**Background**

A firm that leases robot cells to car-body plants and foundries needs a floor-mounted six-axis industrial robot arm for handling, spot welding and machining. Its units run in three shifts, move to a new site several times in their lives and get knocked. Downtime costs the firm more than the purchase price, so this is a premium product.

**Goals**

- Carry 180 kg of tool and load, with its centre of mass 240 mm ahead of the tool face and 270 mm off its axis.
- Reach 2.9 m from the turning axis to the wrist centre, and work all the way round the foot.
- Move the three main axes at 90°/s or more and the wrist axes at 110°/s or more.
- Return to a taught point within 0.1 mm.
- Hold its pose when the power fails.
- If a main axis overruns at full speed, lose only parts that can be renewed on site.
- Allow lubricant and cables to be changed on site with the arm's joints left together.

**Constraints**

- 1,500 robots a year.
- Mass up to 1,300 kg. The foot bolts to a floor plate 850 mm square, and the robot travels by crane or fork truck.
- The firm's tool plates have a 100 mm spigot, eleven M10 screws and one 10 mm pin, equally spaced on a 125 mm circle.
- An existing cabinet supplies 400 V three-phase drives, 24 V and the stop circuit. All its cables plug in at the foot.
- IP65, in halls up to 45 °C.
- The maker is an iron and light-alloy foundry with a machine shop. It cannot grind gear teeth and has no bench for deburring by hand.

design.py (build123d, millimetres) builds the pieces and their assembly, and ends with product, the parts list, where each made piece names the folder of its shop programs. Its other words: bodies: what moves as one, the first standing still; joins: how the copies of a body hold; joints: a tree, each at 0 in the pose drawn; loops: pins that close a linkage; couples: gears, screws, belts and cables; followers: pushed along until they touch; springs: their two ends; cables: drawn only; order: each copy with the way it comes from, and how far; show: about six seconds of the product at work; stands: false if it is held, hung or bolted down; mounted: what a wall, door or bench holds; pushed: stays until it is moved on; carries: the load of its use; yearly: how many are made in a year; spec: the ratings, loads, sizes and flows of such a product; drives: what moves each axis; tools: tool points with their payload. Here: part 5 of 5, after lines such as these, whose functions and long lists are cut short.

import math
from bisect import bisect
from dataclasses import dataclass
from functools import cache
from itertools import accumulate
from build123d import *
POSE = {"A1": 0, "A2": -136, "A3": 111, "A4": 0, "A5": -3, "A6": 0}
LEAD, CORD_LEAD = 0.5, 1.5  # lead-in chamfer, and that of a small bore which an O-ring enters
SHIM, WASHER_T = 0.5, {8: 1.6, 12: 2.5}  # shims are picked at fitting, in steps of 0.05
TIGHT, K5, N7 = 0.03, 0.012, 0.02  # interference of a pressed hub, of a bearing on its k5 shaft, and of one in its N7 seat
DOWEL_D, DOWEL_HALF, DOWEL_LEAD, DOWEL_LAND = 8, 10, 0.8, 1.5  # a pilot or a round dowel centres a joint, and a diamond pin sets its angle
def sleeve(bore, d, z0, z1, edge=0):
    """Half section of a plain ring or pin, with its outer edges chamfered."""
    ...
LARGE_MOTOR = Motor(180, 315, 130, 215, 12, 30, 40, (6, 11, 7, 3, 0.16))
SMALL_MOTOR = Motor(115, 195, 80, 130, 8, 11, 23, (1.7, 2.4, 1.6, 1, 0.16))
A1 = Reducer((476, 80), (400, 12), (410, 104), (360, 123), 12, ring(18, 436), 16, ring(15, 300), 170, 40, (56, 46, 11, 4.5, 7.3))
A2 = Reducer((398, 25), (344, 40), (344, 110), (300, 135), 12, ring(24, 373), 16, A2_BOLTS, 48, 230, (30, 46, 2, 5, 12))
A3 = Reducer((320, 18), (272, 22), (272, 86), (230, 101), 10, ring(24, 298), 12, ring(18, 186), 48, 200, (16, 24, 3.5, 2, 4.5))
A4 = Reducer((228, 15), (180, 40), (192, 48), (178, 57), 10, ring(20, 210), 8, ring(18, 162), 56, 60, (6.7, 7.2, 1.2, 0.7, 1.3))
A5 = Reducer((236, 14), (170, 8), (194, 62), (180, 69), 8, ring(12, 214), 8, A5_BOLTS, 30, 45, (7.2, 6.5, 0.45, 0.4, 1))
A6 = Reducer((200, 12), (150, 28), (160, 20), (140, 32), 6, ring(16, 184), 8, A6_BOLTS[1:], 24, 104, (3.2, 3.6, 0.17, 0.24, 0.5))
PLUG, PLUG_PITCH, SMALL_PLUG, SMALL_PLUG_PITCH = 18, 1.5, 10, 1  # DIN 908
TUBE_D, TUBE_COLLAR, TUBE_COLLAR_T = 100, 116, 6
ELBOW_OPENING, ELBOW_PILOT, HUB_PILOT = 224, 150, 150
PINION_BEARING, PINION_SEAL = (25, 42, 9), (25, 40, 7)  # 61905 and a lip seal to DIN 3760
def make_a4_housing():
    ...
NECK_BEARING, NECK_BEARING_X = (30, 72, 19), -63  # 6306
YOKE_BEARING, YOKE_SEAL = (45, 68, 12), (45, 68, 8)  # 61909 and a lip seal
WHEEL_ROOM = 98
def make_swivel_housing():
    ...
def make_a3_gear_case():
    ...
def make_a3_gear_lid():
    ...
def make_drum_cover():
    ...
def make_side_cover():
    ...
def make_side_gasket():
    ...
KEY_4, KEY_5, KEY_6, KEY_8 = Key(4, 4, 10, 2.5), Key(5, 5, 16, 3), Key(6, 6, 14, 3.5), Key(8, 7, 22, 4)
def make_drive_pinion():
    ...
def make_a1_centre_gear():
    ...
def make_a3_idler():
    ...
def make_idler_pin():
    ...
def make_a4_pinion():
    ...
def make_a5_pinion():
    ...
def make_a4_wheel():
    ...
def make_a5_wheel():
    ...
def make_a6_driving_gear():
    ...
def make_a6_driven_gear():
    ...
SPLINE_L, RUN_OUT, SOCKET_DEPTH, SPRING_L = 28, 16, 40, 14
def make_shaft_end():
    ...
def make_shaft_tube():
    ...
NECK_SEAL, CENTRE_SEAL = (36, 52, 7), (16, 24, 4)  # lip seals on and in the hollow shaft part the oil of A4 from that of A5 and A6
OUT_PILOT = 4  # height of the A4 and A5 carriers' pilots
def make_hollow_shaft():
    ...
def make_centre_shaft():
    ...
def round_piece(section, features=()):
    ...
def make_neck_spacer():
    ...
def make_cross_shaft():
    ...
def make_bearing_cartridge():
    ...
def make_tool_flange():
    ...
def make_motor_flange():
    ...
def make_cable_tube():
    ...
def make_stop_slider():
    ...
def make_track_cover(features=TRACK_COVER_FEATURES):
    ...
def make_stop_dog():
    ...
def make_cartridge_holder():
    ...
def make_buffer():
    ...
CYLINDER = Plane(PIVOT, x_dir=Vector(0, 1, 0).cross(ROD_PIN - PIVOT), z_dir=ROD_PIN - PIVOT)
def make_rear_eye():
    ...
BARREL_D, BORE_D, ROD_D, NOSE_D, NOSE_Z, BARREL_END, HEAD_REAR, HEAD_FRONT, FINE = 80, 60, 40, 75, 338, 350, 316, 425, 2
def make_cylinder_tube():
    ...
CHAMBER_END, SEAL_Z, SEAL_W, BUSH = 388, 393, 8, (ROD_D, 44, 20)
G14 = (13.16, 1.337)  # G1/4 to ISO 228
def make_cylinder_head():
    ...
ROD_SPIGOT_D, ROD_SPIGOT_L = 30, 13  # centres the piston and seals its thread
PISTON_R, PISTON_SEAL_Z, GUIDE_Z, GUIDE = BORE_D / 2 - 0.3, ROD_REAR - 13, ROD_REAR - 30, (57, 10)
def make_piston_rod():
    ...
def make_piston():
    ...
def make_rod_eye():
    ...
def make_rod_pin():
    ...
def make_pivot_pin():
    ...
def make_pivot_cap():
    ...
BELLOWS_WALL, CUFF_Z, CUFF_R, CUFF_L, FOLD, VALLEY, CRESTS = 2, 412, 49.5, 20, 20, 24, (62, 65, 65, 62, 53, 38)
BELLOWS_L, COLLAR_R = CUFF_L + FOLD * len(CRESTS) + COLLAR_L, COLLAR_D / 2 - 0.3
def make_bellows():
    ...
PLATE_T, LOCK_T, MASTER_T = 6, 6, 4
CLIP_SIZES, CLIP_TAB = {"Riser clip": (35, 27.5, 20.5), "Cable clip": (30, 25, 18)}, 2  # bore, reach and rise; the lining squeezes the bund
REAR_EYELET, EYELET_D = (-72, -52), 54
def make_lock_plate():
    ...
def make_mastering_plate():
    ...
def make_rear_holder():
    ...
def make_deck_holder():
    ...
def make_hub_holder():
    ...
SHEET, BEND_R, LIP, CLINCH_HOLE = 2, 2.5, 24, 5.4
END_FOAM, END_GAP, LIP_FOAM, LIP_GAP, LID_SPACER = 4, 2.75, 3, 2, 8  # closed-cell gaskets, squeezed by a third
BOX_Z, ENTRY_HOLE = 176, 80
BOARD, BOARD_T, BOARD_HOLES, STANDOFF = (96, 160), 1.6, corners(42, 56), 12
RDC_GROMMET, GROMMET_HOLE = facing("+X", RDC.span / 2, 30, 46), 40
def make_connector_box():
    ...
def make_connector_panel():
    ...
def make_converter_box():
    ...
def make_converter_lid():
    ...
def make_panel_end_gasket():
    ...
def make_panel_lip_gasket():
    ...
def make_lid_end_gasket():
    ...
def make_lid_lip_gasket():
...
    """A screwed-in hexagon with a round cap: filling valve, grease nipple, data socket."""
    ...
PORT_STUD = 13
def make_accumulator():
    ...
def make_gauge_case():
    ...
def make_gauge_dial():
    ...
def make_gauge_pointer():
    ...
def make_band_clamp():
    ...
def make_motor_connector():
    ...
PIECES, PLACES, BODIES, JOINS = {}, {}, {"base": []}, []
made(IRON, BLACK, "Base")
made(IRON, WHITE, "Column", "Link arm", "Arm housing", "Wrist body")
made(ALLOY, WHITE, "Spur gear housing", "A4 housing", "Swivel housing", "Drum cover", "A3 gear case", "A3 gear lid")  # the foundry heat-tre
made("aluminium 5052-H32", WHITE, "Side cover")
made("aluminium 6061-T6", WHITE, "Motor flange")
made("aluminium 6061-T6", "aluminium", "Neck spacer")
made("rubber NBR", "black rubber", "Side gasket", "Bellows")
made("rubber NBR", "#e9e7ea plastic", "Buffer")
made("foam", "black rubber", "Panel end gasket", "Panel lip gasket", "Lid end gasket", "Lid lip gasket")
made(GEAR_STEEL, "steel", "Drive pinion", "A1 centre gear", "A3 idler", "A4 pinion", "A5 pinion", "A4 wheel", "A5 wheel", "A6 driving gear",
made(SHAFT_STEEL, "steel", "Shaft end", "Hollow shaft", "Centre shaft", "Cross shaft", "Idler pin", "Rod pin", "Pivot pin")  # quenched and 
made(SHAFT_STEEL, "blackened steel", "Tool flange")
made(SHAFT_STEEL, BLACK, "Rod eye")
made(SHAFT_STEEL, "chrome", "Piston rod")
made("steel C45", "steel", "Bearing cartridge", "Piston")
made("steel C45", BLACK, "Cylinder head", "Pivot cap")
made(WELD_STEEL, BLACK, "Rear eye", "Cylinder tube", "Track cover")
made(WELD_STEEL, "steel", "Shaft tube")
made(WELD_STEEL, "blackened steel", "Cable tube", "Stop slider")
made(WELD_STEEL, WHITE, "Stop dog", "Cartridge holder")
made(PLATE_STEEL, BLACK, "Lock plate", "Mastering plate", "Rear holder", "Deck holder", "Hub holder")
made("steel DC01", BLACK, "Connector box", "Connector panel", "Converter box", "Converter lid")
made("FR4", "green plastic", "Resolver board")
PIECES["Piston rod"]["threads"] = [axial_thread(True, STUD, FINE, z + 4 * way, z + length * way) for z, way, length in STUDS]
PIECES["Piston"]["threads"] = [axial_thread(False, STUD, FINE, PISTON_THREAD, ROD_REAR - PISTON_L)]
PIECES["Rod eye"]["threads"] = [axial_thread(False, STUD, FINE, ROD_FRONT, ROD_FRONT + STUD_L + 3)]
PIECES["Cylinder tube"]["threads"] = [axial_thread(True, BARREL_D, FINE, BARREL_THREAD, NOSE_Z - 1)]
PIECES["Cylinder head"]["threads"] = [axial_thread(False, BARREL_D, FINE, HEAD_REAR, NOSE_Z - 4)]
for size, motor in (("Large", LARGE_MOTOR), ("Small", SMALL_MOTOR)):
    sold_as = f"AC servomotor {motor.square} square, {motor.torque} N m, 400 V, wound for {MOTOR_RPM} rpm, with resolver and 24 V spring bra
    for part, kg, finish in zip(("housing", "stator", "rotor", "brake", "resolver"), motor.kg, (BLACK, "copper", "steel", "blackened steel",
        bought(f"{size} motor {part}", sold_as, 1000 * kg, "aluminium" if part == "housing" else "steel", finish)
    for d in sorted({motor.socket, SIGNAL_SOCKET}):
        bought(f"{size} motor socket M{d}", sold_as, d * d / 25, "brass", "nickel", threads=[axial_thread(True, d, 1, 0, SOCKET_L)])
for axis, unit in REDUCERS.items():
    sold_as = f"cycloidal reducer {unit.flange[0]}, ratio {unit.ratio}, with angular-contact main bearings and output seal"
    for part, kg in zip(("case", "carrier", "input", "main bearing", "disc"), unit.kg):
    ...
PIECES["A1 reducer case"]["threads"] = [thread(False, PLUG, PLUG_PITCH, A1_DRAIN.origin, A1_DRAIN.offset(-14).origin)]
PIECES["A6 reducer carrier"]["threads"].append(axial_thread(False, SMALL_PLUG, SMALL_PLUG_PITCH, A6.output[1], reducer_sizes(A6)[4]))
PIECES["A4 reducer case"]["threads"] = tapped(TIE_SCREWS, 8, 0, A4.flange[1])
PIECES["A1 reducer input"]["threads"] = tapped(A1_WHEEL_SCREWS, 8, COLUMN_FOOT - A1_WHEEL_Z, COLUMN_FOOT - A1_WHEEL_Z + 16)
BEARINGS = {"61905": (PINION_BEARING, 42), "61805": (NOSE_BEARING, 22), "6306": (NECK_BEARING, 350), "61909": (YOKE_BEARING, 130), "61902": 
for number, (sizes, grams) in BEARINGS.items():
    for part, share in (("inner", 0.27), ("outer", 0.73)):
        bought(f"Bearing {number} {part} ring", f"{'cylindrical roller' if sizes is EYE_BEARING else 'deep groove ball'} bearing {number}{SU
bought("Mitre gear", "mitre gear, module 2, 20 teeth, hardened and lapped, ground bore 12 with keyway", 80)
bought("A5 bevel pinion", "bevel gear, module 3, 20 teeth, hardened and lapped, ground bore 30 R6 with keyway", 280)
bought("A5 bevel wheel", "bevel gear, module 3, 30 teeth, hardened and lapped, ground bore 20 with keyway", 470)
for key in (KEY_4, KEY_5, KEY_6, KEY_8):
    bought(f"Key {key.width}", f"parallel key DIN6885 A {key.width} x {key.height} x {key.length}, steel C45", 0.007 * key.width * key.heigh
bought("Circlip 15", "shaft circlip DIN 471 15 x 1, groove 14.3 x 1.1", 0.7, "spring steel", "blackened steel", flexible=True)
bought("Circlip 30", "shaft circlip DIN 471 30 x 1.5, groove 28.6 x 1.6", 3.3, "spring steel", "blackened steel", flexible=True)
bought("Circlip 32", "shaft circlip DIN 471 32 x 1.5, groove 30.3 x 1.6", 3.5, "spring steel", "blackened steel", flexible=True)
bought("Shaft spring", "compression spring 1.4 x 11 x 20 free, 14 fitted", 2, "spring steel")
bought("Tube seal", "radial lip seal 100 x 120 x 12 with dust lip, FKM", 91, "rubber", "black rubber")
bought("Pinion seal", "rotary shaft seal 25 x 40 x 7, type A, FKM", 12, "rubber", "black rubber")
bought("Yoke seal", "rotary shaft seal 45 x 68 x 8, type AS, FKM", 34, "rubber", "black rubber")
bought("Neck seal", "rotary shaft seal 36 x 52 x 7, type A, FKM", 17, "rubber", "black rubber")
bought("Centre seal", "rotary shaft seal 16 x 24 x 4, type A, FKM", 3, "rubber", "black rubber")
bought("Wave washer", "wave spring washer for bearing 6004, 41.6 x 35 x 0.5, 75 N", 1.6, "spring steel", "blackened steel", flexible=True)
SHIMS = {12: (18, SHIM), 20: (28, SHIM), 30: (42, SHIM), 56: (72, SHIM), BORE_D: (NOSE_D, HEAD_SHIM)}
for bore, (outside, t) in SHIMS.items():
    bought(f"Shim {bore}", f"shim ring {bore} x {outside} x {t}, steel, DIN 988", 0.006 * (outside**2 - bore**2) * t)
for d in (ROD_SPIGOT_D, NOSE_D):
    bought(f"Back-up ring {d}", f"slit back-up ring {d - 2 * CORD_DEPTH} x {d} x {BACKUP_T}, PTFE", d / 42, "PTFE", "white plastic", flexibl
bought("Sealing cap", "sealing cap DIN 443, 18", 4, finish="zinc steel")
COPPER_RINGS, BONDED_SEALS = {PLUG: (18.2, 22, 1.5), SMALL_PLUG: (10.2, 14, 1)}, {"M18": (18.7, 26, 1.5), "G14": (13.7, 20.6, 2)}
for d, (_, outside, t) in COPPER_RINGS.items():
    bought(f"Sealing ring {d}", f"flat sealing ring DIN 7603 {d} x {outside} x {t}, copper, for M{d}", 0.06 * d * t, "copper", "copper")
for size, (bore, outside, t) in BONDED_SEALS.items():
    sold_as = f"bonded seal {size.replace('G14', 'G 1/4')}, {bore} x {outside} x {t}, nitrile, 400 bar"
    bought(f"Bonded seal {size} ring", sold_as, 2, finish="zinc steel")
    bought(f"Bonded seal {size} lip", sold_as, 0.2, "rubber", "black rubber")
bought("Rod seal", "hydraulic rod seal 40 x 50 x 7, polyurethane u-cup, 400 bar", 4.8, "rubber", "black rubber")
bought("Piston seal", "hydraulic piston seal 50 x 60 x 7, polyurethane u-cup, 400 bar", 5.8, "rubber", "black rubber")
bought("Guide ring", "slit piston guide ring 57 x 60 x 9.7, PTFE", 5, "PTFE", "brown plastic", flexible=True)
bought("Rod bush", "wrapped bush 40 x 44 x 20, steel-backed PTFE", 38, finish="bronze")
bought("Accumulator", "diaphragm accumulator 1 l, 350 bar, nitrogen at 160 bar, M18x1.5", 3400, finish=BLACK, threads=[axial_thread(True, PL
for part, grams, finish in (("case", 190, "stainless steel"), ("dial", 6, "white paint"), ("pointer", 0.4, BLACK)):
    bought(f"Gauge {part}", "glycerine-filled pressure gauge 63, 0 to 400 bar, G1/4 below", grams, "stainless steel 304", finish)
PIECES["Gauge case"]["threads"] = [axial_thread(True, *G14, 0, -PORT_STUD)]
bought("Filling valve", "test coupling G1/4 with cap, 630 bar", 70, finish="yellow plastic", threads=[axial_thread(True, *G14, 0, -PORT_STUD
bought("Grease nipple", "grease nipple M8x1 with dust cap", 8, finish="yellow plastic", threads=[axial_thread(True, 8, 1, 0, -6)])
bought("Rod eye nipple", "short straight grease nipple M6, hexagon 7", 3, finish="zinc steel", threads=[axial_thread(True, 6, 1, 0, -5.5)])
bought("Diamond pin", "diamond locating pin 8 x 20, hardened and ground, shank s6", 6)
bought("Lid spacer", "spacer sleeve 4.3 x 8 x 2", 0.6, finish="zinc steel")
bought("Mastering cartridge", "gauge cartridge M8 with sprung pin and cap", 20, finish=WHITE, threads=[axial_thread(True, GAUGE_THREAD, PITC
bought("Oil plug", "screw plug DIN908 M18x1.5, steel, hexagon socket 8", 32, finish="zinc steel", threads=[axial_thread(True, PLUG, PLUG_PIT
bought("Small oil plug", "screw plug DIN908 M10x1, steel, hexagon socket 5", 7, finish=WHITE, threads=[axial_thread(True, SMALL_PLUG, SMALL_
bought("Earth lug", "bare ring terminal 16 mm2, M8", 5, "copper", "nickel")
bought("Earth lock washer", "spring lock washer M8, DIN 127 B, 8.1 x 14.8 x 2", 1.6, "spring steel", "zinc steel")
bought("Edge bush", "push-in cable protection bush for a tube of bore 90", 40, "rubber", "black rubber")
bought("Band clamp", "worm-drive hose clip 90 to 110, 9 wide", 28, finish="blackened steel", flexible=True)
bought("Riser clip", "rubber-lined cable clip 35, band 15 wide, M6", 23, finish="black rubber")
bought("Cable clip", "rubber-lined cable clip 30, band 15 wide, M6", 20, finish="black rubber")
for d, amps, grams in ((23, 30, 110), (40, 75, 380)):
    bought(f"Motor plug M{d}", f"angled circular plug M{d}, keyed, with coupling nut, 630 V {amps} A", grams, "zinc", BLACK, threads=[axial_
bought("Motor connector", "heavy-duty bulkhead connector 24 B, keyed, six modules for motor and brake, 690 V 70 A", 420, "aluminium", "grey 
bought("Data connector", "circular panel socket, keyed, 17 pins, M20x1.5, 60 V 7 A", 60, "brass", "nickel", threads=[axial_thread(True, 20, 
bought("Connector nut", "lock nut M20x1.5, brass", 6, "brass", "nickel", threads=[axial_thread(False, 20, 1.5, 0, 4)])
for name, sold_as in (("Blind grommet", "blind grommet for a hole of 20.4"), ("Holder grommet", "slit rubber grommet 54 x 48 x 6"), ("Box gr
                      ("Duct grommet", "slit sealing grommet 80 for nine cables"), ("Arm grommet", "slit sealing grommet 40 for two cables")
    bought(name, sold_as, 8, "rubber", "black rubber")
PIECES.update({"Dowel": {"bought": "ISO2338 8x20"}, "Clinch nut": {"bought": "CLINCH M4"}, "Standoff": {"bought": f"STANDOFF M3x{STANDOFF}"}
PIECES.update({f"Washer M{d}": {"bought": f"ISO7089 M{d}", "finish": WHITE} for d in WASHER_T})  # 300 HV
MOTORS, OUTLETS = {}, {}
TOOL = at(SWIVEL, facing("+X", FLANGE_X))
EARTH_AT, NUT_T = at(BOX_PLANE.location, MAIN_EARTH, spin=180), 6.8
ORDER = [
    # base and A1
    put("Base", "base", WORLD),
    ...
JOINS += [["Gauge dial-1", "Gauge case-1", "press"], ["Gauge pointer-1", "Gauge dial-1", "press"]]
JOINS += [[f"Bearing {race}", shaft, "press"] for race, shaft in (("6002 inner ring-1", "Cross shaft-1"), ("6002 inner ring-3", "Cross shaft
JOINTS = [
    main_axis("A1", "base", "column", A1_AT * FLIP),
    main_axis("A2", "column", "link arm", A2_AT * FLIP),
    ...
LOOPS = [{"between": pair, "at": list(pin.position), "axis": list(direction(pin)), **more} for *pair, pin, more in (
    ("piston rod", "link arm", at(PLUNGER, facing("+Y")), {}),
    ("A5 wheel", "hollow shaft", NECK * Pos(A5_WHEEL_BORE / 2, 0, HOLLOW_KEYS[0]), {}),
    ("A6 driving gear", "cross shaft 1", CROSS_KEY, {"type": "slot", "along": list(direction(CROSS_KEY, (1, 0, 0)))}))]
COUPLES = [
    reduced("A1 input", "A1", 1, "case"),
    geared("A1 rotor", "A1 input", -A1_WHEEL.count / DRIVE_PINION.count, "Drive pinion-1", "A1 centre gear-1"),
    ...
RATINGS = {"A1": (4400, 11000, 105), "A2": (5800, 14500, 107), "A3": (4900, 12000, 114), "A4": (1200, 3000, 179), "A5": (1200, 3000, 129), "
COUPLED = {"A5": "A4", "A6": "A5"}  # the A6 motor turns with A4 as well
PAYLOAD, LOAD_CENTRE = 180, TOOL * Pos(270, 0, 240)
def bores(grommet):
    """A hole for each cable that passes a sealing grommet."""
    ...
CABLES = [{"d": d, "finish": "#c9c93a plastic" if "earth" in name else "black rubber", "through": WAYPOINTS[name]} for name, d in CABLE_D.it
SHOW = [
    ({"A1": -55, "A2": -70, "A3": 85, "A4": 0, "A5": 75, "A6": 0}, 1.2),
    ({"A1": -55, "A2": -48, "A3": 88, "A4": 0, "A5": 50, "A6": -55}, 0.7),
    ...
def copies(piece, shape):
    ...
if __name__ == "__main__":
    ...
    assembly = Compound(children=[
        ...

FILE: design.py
        *copies("A4 housing", make_a4_housing()),  # A4 housing
        *copies("Swivel housing", make_swivel_housing()),  # Swivel housing
        *copies("Drum cover", make_drum_cover()),  # Drum cover
        *copies("A3 gear case", make_a3_gear_case()),  # A3 gear case
        *copies("A3 gear lid", make_a3_gear_lid()),  # A3 gear lid
        *copies("Side cover", make_side_cover()),  # Side cover
        *copies("Motor flange", make_motor_flange()),  # Motor flange
        *copies("Neck spacer", make_neck_spacer()),  # Neck spacer
        *copies("Side gasket", make_side_gasket()),  # Side gasket
        *copies("Bellows", make_bellows()),  # Bellows
        *copies("Buffer", make_buffer()),  # Buffer
        *copies("Panel end gasket", make_panel_end_gasket()),  # Panel end gasket
        *copies("Panel lip gasket", make_panel_lip_gasket()),  # Panel lip gasket
        *copies("Lid end gasket", make_lid_end_gasket()),  # Lid end gasket
        *copies("Lid lip gasket", make_lid_lip_gasket()),  # Lid lip gasket
        *copies("Drive pinion", make_drive_pinion()),  # Drive pinion
        *copies("A1 centre gear", make_a1_centre_gear()),  # A1 centre gear
        *copies("A3 idler", make_a3_idler()),  # A3 idler
        *copies("A4 pinion", make_a4_pinion()),  # A4 pinion
        *copies("A5 pinion", make_a5_pinion()),  # A5 pinion
        *copies("A4 wheel", make_a4_wheel()),  # A4 wheel
        *copies("A5 wheel", make_a5_wheel()),  # A5 wheel
        *copies("A6 driving gear", make_a6_driving_gear()),  # A6 driving gear
        *copies("A6 driven gear", make_a6_driven_gear()),  # A6 driven gear
        *copies("Shaft end", make_shaft_end()),  # Shaft end
        *copies("Hollow shaft", make_hollow_shaft()),  # Hollow shaft
        *copies("Centre shaft", make_centre_shaft()),  # Centre shaft
        *copies("Cross shaft", make_cross_shaft()),  # Cross shaft
        *copies("Idler pin", make_idler_pin()),  # Idler pin
        *copies("Rod pin", make_rod_pin()),  # Rod pin
        *copies("Pivot pin", make_pivot_pin()),  # Pivot pin
        *copies("Tool flange", make_tool_flange()),  # Tool flange

        *copies("Stop slider", make_stop_slider()),  # Stop slider
        *copies("Rod eye", make_rod_eye()),  # Rod eye
        *copies("Piston rod", make_piston_rod()),  # Piston rod
        *copies("Bearing cartridge", make_bearing_cartridge()),  # Bearing cartridge
        *copies("Piston", make_piston()),  # Piston
        *copies("Cylinder head", make_cylinder_head()),  # Cylinder head
        *copies("Pivot cap", make_pivot_cap()),  # Pivot cap
        *copies("Rear eye", make_rear_eye()),  # Rear eye
        *copies("Cylinder tube", make_cylinder_tube()),  # Cylinder tube
        *copies("Track cover", make_track_cover()),  # Track cover
        *copies("Shaft tube", make_shaft_tube()),  # Shaft tube
        *copies("Cable tube", make_cable_tube()),  # Cable tube
        *copies("Stop dog", make_stop_dog()),  # Stop dog
        *copies("Cartridge holder", make_cartridge_holder()),  # Cartridge holder
        *copies("Lock plate", make_lock_plate()),  # Lock plate
        *copies("Mastering plate", make_mastering_plate()),  # Mastering plate
        *copies("Rear holder", make_rear_holder()),  # Rear holder
        *copies("Deck holder", make_deck_holder()),  # Deck holder
        *copies("Hub holder", make_hub_holder()),  # Hub holder
        *copies("Connector box", make_connector_box()),  # Connector box
        *copies("Connector panel", make_connector_panel()),  # Connector panel
        *copies("Converter box", make_converter_box()),  # Converter box
        *copies("Converter lid", make_converter_lid()),  # Converter lid
        *copies("Resolver board", make_resolver_board()),  # Resolver board
        *copies("Large motor housing", make_motor_housing(LARGE_MOTOR)),  # Large motor housing
        *copies("Large motor stator", make_motor_stator(LARGE_MOTOR)),  # Large motor stator
        *copies("Large motor rotor", make_motor_rotor(LARGE_MOTOR)),  # Large motor rotor
        *copies("Large motor brake", make_motor_brake(LARGE_MOTOR)),  # Large motor brake
        *copies("Large motor resolver", make_motor_resolver(LARGE_MOTOR)),  # Large motor resolver
        *copies("Large motor socket M23", make_motor_socket(23)),  # Large motor socket M23
        *copies("Large motor socket M40", make_motor_socket(40)),  # Large motor socket M40
        *copies("Small motor housing", make_motor_housing(SMALL_MOTOR)),  # Small motor housing
        *copies("Small motor stator", make_motor_stator(SMALL_MOTOR)),  # Small motor stator
        *copies("Small motor rotor", make_motor_rotor(SMALL_MOTOR)),  # Small motor rotor
        *copies("Small motor brake", make_motor_brake(SMALL_MOTOR)),  # Small motor brake
        *copies("Small motor resolver", make_motor_resolver(SMALL_MOTOR)),  # Small motor resolver
        *copies("Small motor socket M23", make_motor_socket(23)),  # Small motor socket M23
        *copies("A1 reducer case", make_reducer_case(A1)),  # A1 reducer case
        *copies("A1 reducer carrier", make_reducer_carrier(A1, bore=TUBE_D + 0.1)),  # A1 reducer carrier
        *copies("A1 reducer input", make_a1_input()),  # A1 reducer input
        *copies("A1 reducer main bearing", make_main_bearing(A1)),  # A1 reducer main bearing
        *copies("A1 reducer disc", make_cycloid_disc(A1)),  # A1 reducer disc
        *copies("A1 reducer seal", make_output_seal(A1)),  # A1 reducer seal
        *copies("A2 reducer case", make_reducer_case(A2)),  # A2 reducer case
        *copies("A2 reducer carrier", make_reducer_carrier(A2, (HUB_PILOT, 6), seal=FACE_RINGS["A2"])),  # A2 reducer carrier
        *copies("A2 reducer input", make_a2_input()),  # A2 reducer input
        *copies("A2 reducer main bearing", make_main_bearing(A2)),  # A2 reducer main bearing
        *copies("A2 reducer disc", make_cycloid_disc(A2)),  # A2 reducer disc
        *copies("A2 reducer seal", make_output_seal(A2)),  # A2 reducer seal
        *copies("A3 reducer case", make_reducer_case(A3)),  # A3 reducer case
        *copies("A3 reducer carrier", make_reducer_carrier(A3, (ELBOW_PILOT, 26))),  # A3 reducer carrier
        *copies("A3 reducer input", make_a3_input()),  # A3 reducer input
        *copies("A3 reducer main bearing", make_main_bearing(A3)),  # A3 reducer main bearing
        *copies("A3 reducer disc", make_cycloid_disc(A3)),  # A3 reducer disc
        *copies("A3 reducer seal", make_output_seal(A3)),  # A3 reducer seal
        *copies("A4 reducer case", make_reducer_case(A4)),  # A4 reducer case
        *copies("A4 reducer carrier", make_reducer_carrier(A4, (NECK_BEARING[1], OUT_PILOT), A4_CARRIER_BORE, FACE_RINGS["A4"])),  # A4 reducer carrier
        *copies("A4 reducer input", make_a4_input()),  # A4 reducer input
        *copies("A4 reducer main bearing", make_main_bearing(A4)),  # A4 reducer main bearing
        *copies("A4 reducer disc", make_cycloid_disc(A4)),  # A4 reducer disc
        *copies("A4 reducer seal", make_output_seal(A4)),  # A4 reducer seal
        *copies("A5 reducer case", make_reducer_case(A5)),  # A5 reducer case
        *copies("A5 reducer carrier", make_reducer_carrier(A5, (WHEEL_ROOM, OUT_PILOT), 26.1, FACE_RINGS["A5"])),  # A5 reducer carrier
        *copies("A5 reducer input", make_a5_input()),  # A5 reducer input
        *copies("A5 reducer main bearing", make_main_bearing(A5)),  # A5 reducer main bearing
        *copies("A5 reducer disc", make_cycloid_disc(A5)),  # A5 reducer disc
        *copies("A5 reducer seal", make_output_seal(A5)),  # A5 reducer seal
        *copies("A6 reducer case", make_reducer_case(A6)),  # A6 reducer case
        *copies("A6 reducer carrier", make_reducer_carrier(A6)),  # A6 reducer carrier
        *copies("A6 reducer input", make_a6_input()),  # A6 reducer input
        *copies("A6 reducer main bearing", make_main_bearing(A6)),  # A6 reducer main bearing
        *copies("A6 reducer disc", make_cycloid_disc(A6)),  # A6 reducer disc
        *copies("A6 reducer seal", make_output_seal(A6)),  # A6 reducer seal
        *copies("Bearing 61905 inner ring", make_bearing_ring(BEARINGS["61905"][0], outer=False)),  # Bearing 61905 inner ring
        *copies("Bearing 61905 outer ring", make_bearing_ring(BEARINGS["61905"][0], outer=True)),  # Bearing 61905 outer ring
        *copies("Bearing 61805 inner ring", make_bearing_ring(BEARINGS["61805"][0], outer=False)),  # Bearing 61805 inner ring
        *copies("Bearing 61805 outer ring", make_bearing_ring(BEARINGS["61805"][0], outer=True)),  # Bearing 61805 outer ring
        *copies("Bearing 6306 inner ring", make_bearing_ring(BEARINGS["6306"][0], outer=False)),  # Bearing 6306 inner ring
        *copies("Bearing 6306 outer ring", make_bearing_ring(BEARINGS["6306"][0], outer=True)),  # Bearing 6306 outer ring
        *copies("Bearing 61909 inner ring", make_bearing_ring(BEARINGS["61909"][0], outer=False)),  # Bearing 61909 inner ring
        *copies("Bearing 61909 outer ring", make_bearing_ring(BEARINGS["61909"][0], outer=True)),  # Bearing 61909 outer ring
        *copies("Bearing 61902 inner ring", make_bearing_ring(BEARINGS["61902"][0], outer=False)),  # Bearing 61902 inner ring
        *copies("Bearing 61902 outer ring", make_bearing_ring(BEARINGS["61902"][0], outer=True)),  # Bearing 61902 outer ring
        *copies("Bearing 6002 inner ring", make_bearing_ring(BEARINGS["6002"][0], outer=False)),  # Bearing 6002 inner ring
        *copies("Bearing 6002 outer ring", make_bearing_ring(BEARINGS["6002"][0], outer=True)),  # Bearing 6002 outer ring
        *copies("Bearing SL04 5008 inner ring", make_bearing_ring(BEARINGS["SL04 5008"][0], outer=False)),  # Bearing SL04 5008 inner ring
        *copies("Bearing SL04 5008 outer ring", make_bearing_ring(BEARINGS["SL04 5008"][0], outer=True)),  # Bearing SL04 5008 outer ring
        *copies("Mitre gear", make_mitre_gear()),  # Mitre gear
        *copies("A5 bevel pinion", make_a5_bevel_pinion()),  # A5 bevel pinion
        *copies("A5 bevel wheel", make_a5_bevel_wheel()),  # A5 bevel wheel
        *copies("Key 4", make_key(KEY_4)),  # Key 4
        *copies("Key 5", make_key(KEY_5)),  # Key 5
        *copies("Key 6", make_key(KEY_6)),  # Key 6
        *copies("Key 8", make_key(KEY_8)),  # Key 8
        *copies("Circlip 15", make_slit_ring(14.3, 2.2, 1)),  # Circlip 15
        *copies("Circlip 30", make_slit_ring(28.6, 3.5, 1.5)),  # Circlip 30
        *copies("Circlip 32", make_slit_ring(30.3, 3.6, 1.5)),  # Circlip 32
        *copies("Shaft spring", round_piece(sleeve(8.2, 11, 0, SPRING_L))),  # Shaft spring
        *copies("Tube seal", make_lip_seal(TUBE_D, 120, 12)),  # Tube seal
        *copies("Pinion seal", make_lip_seal(*PINION_SEAL)),  # Pinion seal
        *copies("Yoke seal", make_lip_seal(*YOKE_SEAL)),  # Yoke seal
        *copies("Neck seal", make_lip_seal(*NECK_SEAL)),  # Neck seal
        *copies("Centre seal", make_lip_seal(*CENTRE_SEAL)),  # Centre seal
        *copies("Wave washer", make_wave_washer()),  # Wave washer
        *copies("Shim 12", make_shim(12, *SHIMS[12])),  # Shim 12
        *copies("Shim 20", make_shim(20, *SHIMS[20])),  # Shim 20
        *copies("Shim 30", make_shim(30, *SHIMS[30])),  # Shim 30
        *copies("Shim 56", make_shim(56, *SHIMS[56])),  # Shim 56
        *copies("Shim 60", make_shim(60, *SHIMS[60])),  # Shim 60
        *copies("Back-up ring 30", make_backup_ring(ROD_SPIGOT_D)),  # Back-up ring 30
        *copies("Back-up ring 75", make_backup_ring(NOSE_D)),  # Back-up ring 75
        *copies("Sealing cap", make_sealing_cap()),  # Sealing cap
        *copies("Sealing ring 18", make_flat_ring(*COPPER_RINGS[PLUG])),  # Sealing ring 18
        *copies("Sealing ring 10", make_flat_ring(*COPPER_RINGS[SMALL_PLUG])),  # Sealing ring 10
        *copies("Bonded seal M18 ring", make_bonded_seal(*BONDED_SEALS["M18"], lip=False)),  # Bonded seal M18 ring
        *copies("Bonded seal M18 lip", make_bonded_seal(*BONDED_SEALS["M18"], lip=True)),  # Bonded seal M18 lip
        *copies("Bonded seal G14 ring", make_bonded_seal(*BONDED_SEALS["G14"], lip=False)),  # Bonded seal G14 ring
        *copies("Bonded seal G14 lip", make_bonded_seal(*BONDED_SEALS["G14"], lip=True)),  # Bonded seal G14 lip
        *copies("Rod seal", make_u_ring(ROD_D, ROD_D + 10, 7)),  # Rod seal
        *copies("Piston seal", make_u_ring(BORE_D - 10, BORE_D, 7)),  # Piston seal
        *copies("Guide ring", make_slit_ring(GUIDE[0], 1.47, 9.7)),  # Guide ring
        *copies("Rod bush", round_piece(sleeve(ROD_D + 0.08, BUSH[1] + 2 * TIGHT, 0, BUSH[2], LEAD))),  # Rod bush
        *copies("Accumulator", make_accumulator()),  # Accumulator
        *copies("Gauge case", make_gauge_case()),  # Gauge case
        *copies("Gauge dial", make_gauge_dial()),  # Gauge dial
        *copies("Gauge pointer", make_gauge_pointer()),  # Gauge pointer
        *copies("Filling valve", make_fitting(G14[0], PORT_STUD, 19, 20, 26)),  # Filling valve
        *copies("Grease nipple", make_fitting(8, 6, 11, 13, 22)),  # Grease nipple
        *copies("Rod eye nipple", make_fitting(6, 5.5, 7, 6.5, 10.5)),  # Rod eye nipple
        *copies("Lid spacer", make_flat_ring(4.3, LID_SPACER, LIP_GAP)),  # Lid spacer
        *copies("Mastering cartridge", make_mastering_cartridge()),  # Mastering cartridge
        *copies("Oil plug", make_oil_plug(PLUG, 12, 23, 4, 8)),  # Oil plug
        *copies("Small oil plug", make_oil_plug(SMALL_PLUG, 8, 14, 3, 5)),  # Small oil plug
        *copies("Earth lug", make_earth_lug()),  # Earth lug
        *copies("Earth lock washer", make_slit_ring(8.8, 3, LOCK_WASHER_T, 354)),  # Earth lock washer
        *copies("Edge bush", make_edge_bush()),  # Edge bush
        *copies("Band clamp", make_band_clamp()),  # Band clamp
        *copies("Riser clip", make_p_clip(*CLIP_SIZES["Riser clip"])),  # Riser clip
        *copies("Cable clip", make_p_clip(*CLIP_SIZES["Cable clip"])),  # Cable clip
        *copies("Motor plug M23", make_motor_plug(23)),  # Motor plug M23
        *copies("Motor plug M40", make_motor_plug(40)),  # Motor plug M40
        *copies("Motor connector", make_motor_connector()),  # Motor connector
        *copies("Data connector", make_fitting(20, 10, 25, 23, 21)),  # Data connector
        *copies("Connector nut", make_nut(20, 24, 4)),  # Connector nut
        *copies("Blind grommet", make_grommet(20.4, 0, SHEET)),  # Blind grommet
        *copies("Holder grommet", make_grommet(EYELET_D, 48, PLATE_T)),  # Holder grommet
        *copies("Box grommet", make_grommet(GROMMET_HOLE, 0, SHEET, bores("Box grommet"))),  # Box grommet
        *copies("Duct grommet", make_grommet(ENTRY_HOLE, 0, SHEET, bores("Duct grommet"))),  # Duct grommet
        *copies("Arm grommet", make_cable_sleeve(bores("Arm grommet"))),  # Arm grommet
        *copies("Dowel", round_piece(sleeve(0, DOWEL_D, 0, 2 * DOWEL_HALF, DOWEL_LEAD))),  # Dowel
        *copies("Diamond pin", make_diamond_pin()),  # Diamond pin
        *copies("Clinch nut", make_clinch_nut()),  # Clinch nut
        *copies("Standoff", round_piece(sleeve(3, 4.2, 0, STANDOFF))),  # Standoff
        *copies("Earth nut", make_nut(8, 13, NUT_T)),  # Earth nut
        *copies("Earth washer", make_flat_ring(8.4, 16, WASHER_T[8])),  # Earth washer
        *copies("Washer M8", make_flat_ring(8.4, 16, WASHER_T[8])),  # Washer M8
        *copies("Washer M12", make_flat_ring(13, 24, WASHER_T[12])),  # Washer M12
        *copies("Button screw M4x10", make_screw("ISO7380", 4, 10)),  # Button screw M4x10
        *copies("Button screw M5x16", make_screw("ISO7380", 5, 16)),  # Button screw M5x16
        *copies("Button screw M6x14", make_screw("ISO7380", 6, 14)),  # Button screw M6x14
        *copies("Button screw M6x16", make_screw("ISO7380", 6, 16)),  # Button screw M6x16
        *copies("Cap screw M3x8", make_screw("ISO4762", 3, 8)),  # Cap screw M3x8
        *copies("Cap screw M5x12", make_screw("ISO4762", 5, 12)),  # Cap screw M5x12
        *copies("Cap screw M6x8", make_screw("ISO4762", 6, 8)),  # Cap screw M6x8
        *copies("Cap screw M6x10", make_screw("ISO4762", 6, 10)),  # Cap screw M6x10
        *copies("Cap screw M6x12", make_screw("ISO4762", 6, 12)),  # Cap screw M6x12
        *copies("Cap screw M6x25", make_screw("ISO4762", 6, 25)),  # Cap screw M6x25
        *copies("Cap screw M6x30", make_screw("ISO4762", 6, 30)),  # Cap screw M6x30
        *copies("Cap screw M8x16", make_screw("ISO4762", 8, 16)),  # Cap screw M8x16
        *copies("Cap screw M8x20", make_screw("ISO4762", 8, 20)),  # Cap screw M8x20
        *copies("Cap screw M8x25", make_screw("ISO4762", 8, 25)),  # Cap screw M8x25
        *copies("Cap screw M8x30", make_screw("ISO4762", 8, 30)),  # Cap screw M8x30
        *copies("Cap screw M8x45", make_screw("ISO4762", 8, 45)),  # Cap screw M8x45
        *copies("Cap screw M8x160", make_screw("ISO4762", 8, 160)),  # Cap screw M8x160
        *copies("Cap screw M10x35", make_screw("ISO4762", 10, 35)),  # Cap screw M10x35
        *copies("Cap screw M10x200", make_screw("ISO4762", 10, 200)),  # Cap screw M10x200
        *copies("Cap screw M12x25", make_screw("ISO4762", 12, 25)),  # Cap screw M12x25
        *copies("Cap screw M12x35", make_screw("ISO4762", 12, 35)),  # Cap screw M12x35
        *copies("Cap screw M12x40", make_screw("ISO4762", 12, 40)),  # Cap screw M12x40
        *copies("Cap screw M12x45", make_screw("ISO4762", 12, 45)),  # Cap screw M12x45
        *copies("Cap screw M12x100", make_screw("ISO4762", 12, 100)),  # Cap screw M12x100
        *copies("Cap screw M12x120", make_screw("ISO4762", 12, 120)),  # Cap screw M12x120
        *copies("Cap screw M16x55", make_screw("ISO4762", 16, 55)),  # Cap screw M16x55
        *copies("Cap screw M16x180", make_screw("ISO4762", 16, 180)),  # Cap screw M16x180
        *copies("Hexagon bolt M8x16", make_screw("ISO4017", 8, 16)),  # Hexagon bolt M8x16
        *copies("Hexagon bolt M8x20", make_screw("ISO4017", 8, 20)),  # Hexagon bolt M8x20
        *copies("Hexagon bolt M8x30", make_screw("ISO4017", 8, 30)),  # Hexagon bolt M8x30
        *copies("Hexagon bolt M8x40", make_screw("ISO4017", 8, 40)),  # Hexagon bolt M8x40
        *copies("O-ring 25x3", make_o_ring(30)),  # O-ring 25x3
        *copies("O-ring 40x3", make_o_ring(45)),  # O-ring 40x3
        *copies("O-ring 70x3", make_o_ring(75)),  # O-ring 70x3
        *copies("O-ring 75x3", make_o_ring(80)),  # O-ring 75x3
        *copies("O-ring 95x3", make_o_ring(100)),  # O-ring 95x3
        *copies("O-ring 125x3", make_o_ring(130)),  # O-ring 125x3
        *copies("O-ring 145x3", make_o_ring(150)),  # O-ring 145x3
        *copies("O-ring 165x3", make_o_ring(170)),  # O-ring 165x3
        *copies("O-ring 175x3", make_o_ring(180)),  # O-ring 175x3
        *copies("O-ring 250x3", make_o_ring(255)),  # O-ring 250x3
        *copies("O-ring 251x3", make_o_ring(256)),  # O-ring 251x3
        *copies("O-ring 267x3", make_o_ring(272)),  # O-ring 267x3
        *copies("O-ring 339x3", make_o_ring(344)),  # O-ring 339x3
        *copies("O-ring 395x3", make_o_ring(400)),  # O-ring 395x3
    ])

product = {
    "name": "Six-axis industrial robot, 180 kg at 2.9 m",
    "yearly": 1500,
    "pieces": PIECES,
    "bodies": BODIES,
    "joins": JOINS,
    "joints": JOINTS,
    "loops": LOOPS,
    "couples": COUPLES,
    "followers": [{"joint": "stop slider", "between": ["Stop slider-1", "Stop dog-1"], "pushed": True}],
    # The bellows only follows the rod; the spring is the gas in the accumulators
    "springs": [{"copy": "Bellows-1", "from": ["cylinder", list(CYLINDER.offset(CUFF_Z).origin)], "to": ["piston rod", list(CYLINDER.offset(CUFF_Z + BELLOWS_L).origin)]}],
    "drives": [{"joint": axis, "by": MOTORS[axis], "rated": rated, "peak": peak, "speed": speed, "brake": True} | ({"with": COUPLED[axis]} if axis in COUPLED else {}) for axis, (rated, peak, speed) in RATINGS.items()],
    "tools": [{"on": "Tool flange-1", "at": list(TOOL.position), "payload_kg": PAYLOAD}],
    "cables": CABLES,
    "order": ORDER,
    "show": [{"move": {axis: angle - POSE[axis] for axis, angle in pose.items()}, "seconds": seconds} for pose, seconds in SHOW],
    "carries": [{"on": ["Tool flange-1"], "newtons": round(9.81 * PAYLOAD)}],
    "spec": {"grams": 1105000, "volts": 400, "ip": 65, "mates": [["Tool flange-1", "PCD 125"]],
             "loads": [{"on": "Tool flange-1", "newtons": round(9.81 * PAYLOAD), "way": [0, 0, -1], "at": list(LOAD_CENTRE.position)}, {"in": "Cylinder tube-1", "bar": 330}]},
    "stands": False,
    "mounted": ["Base-1"],
}
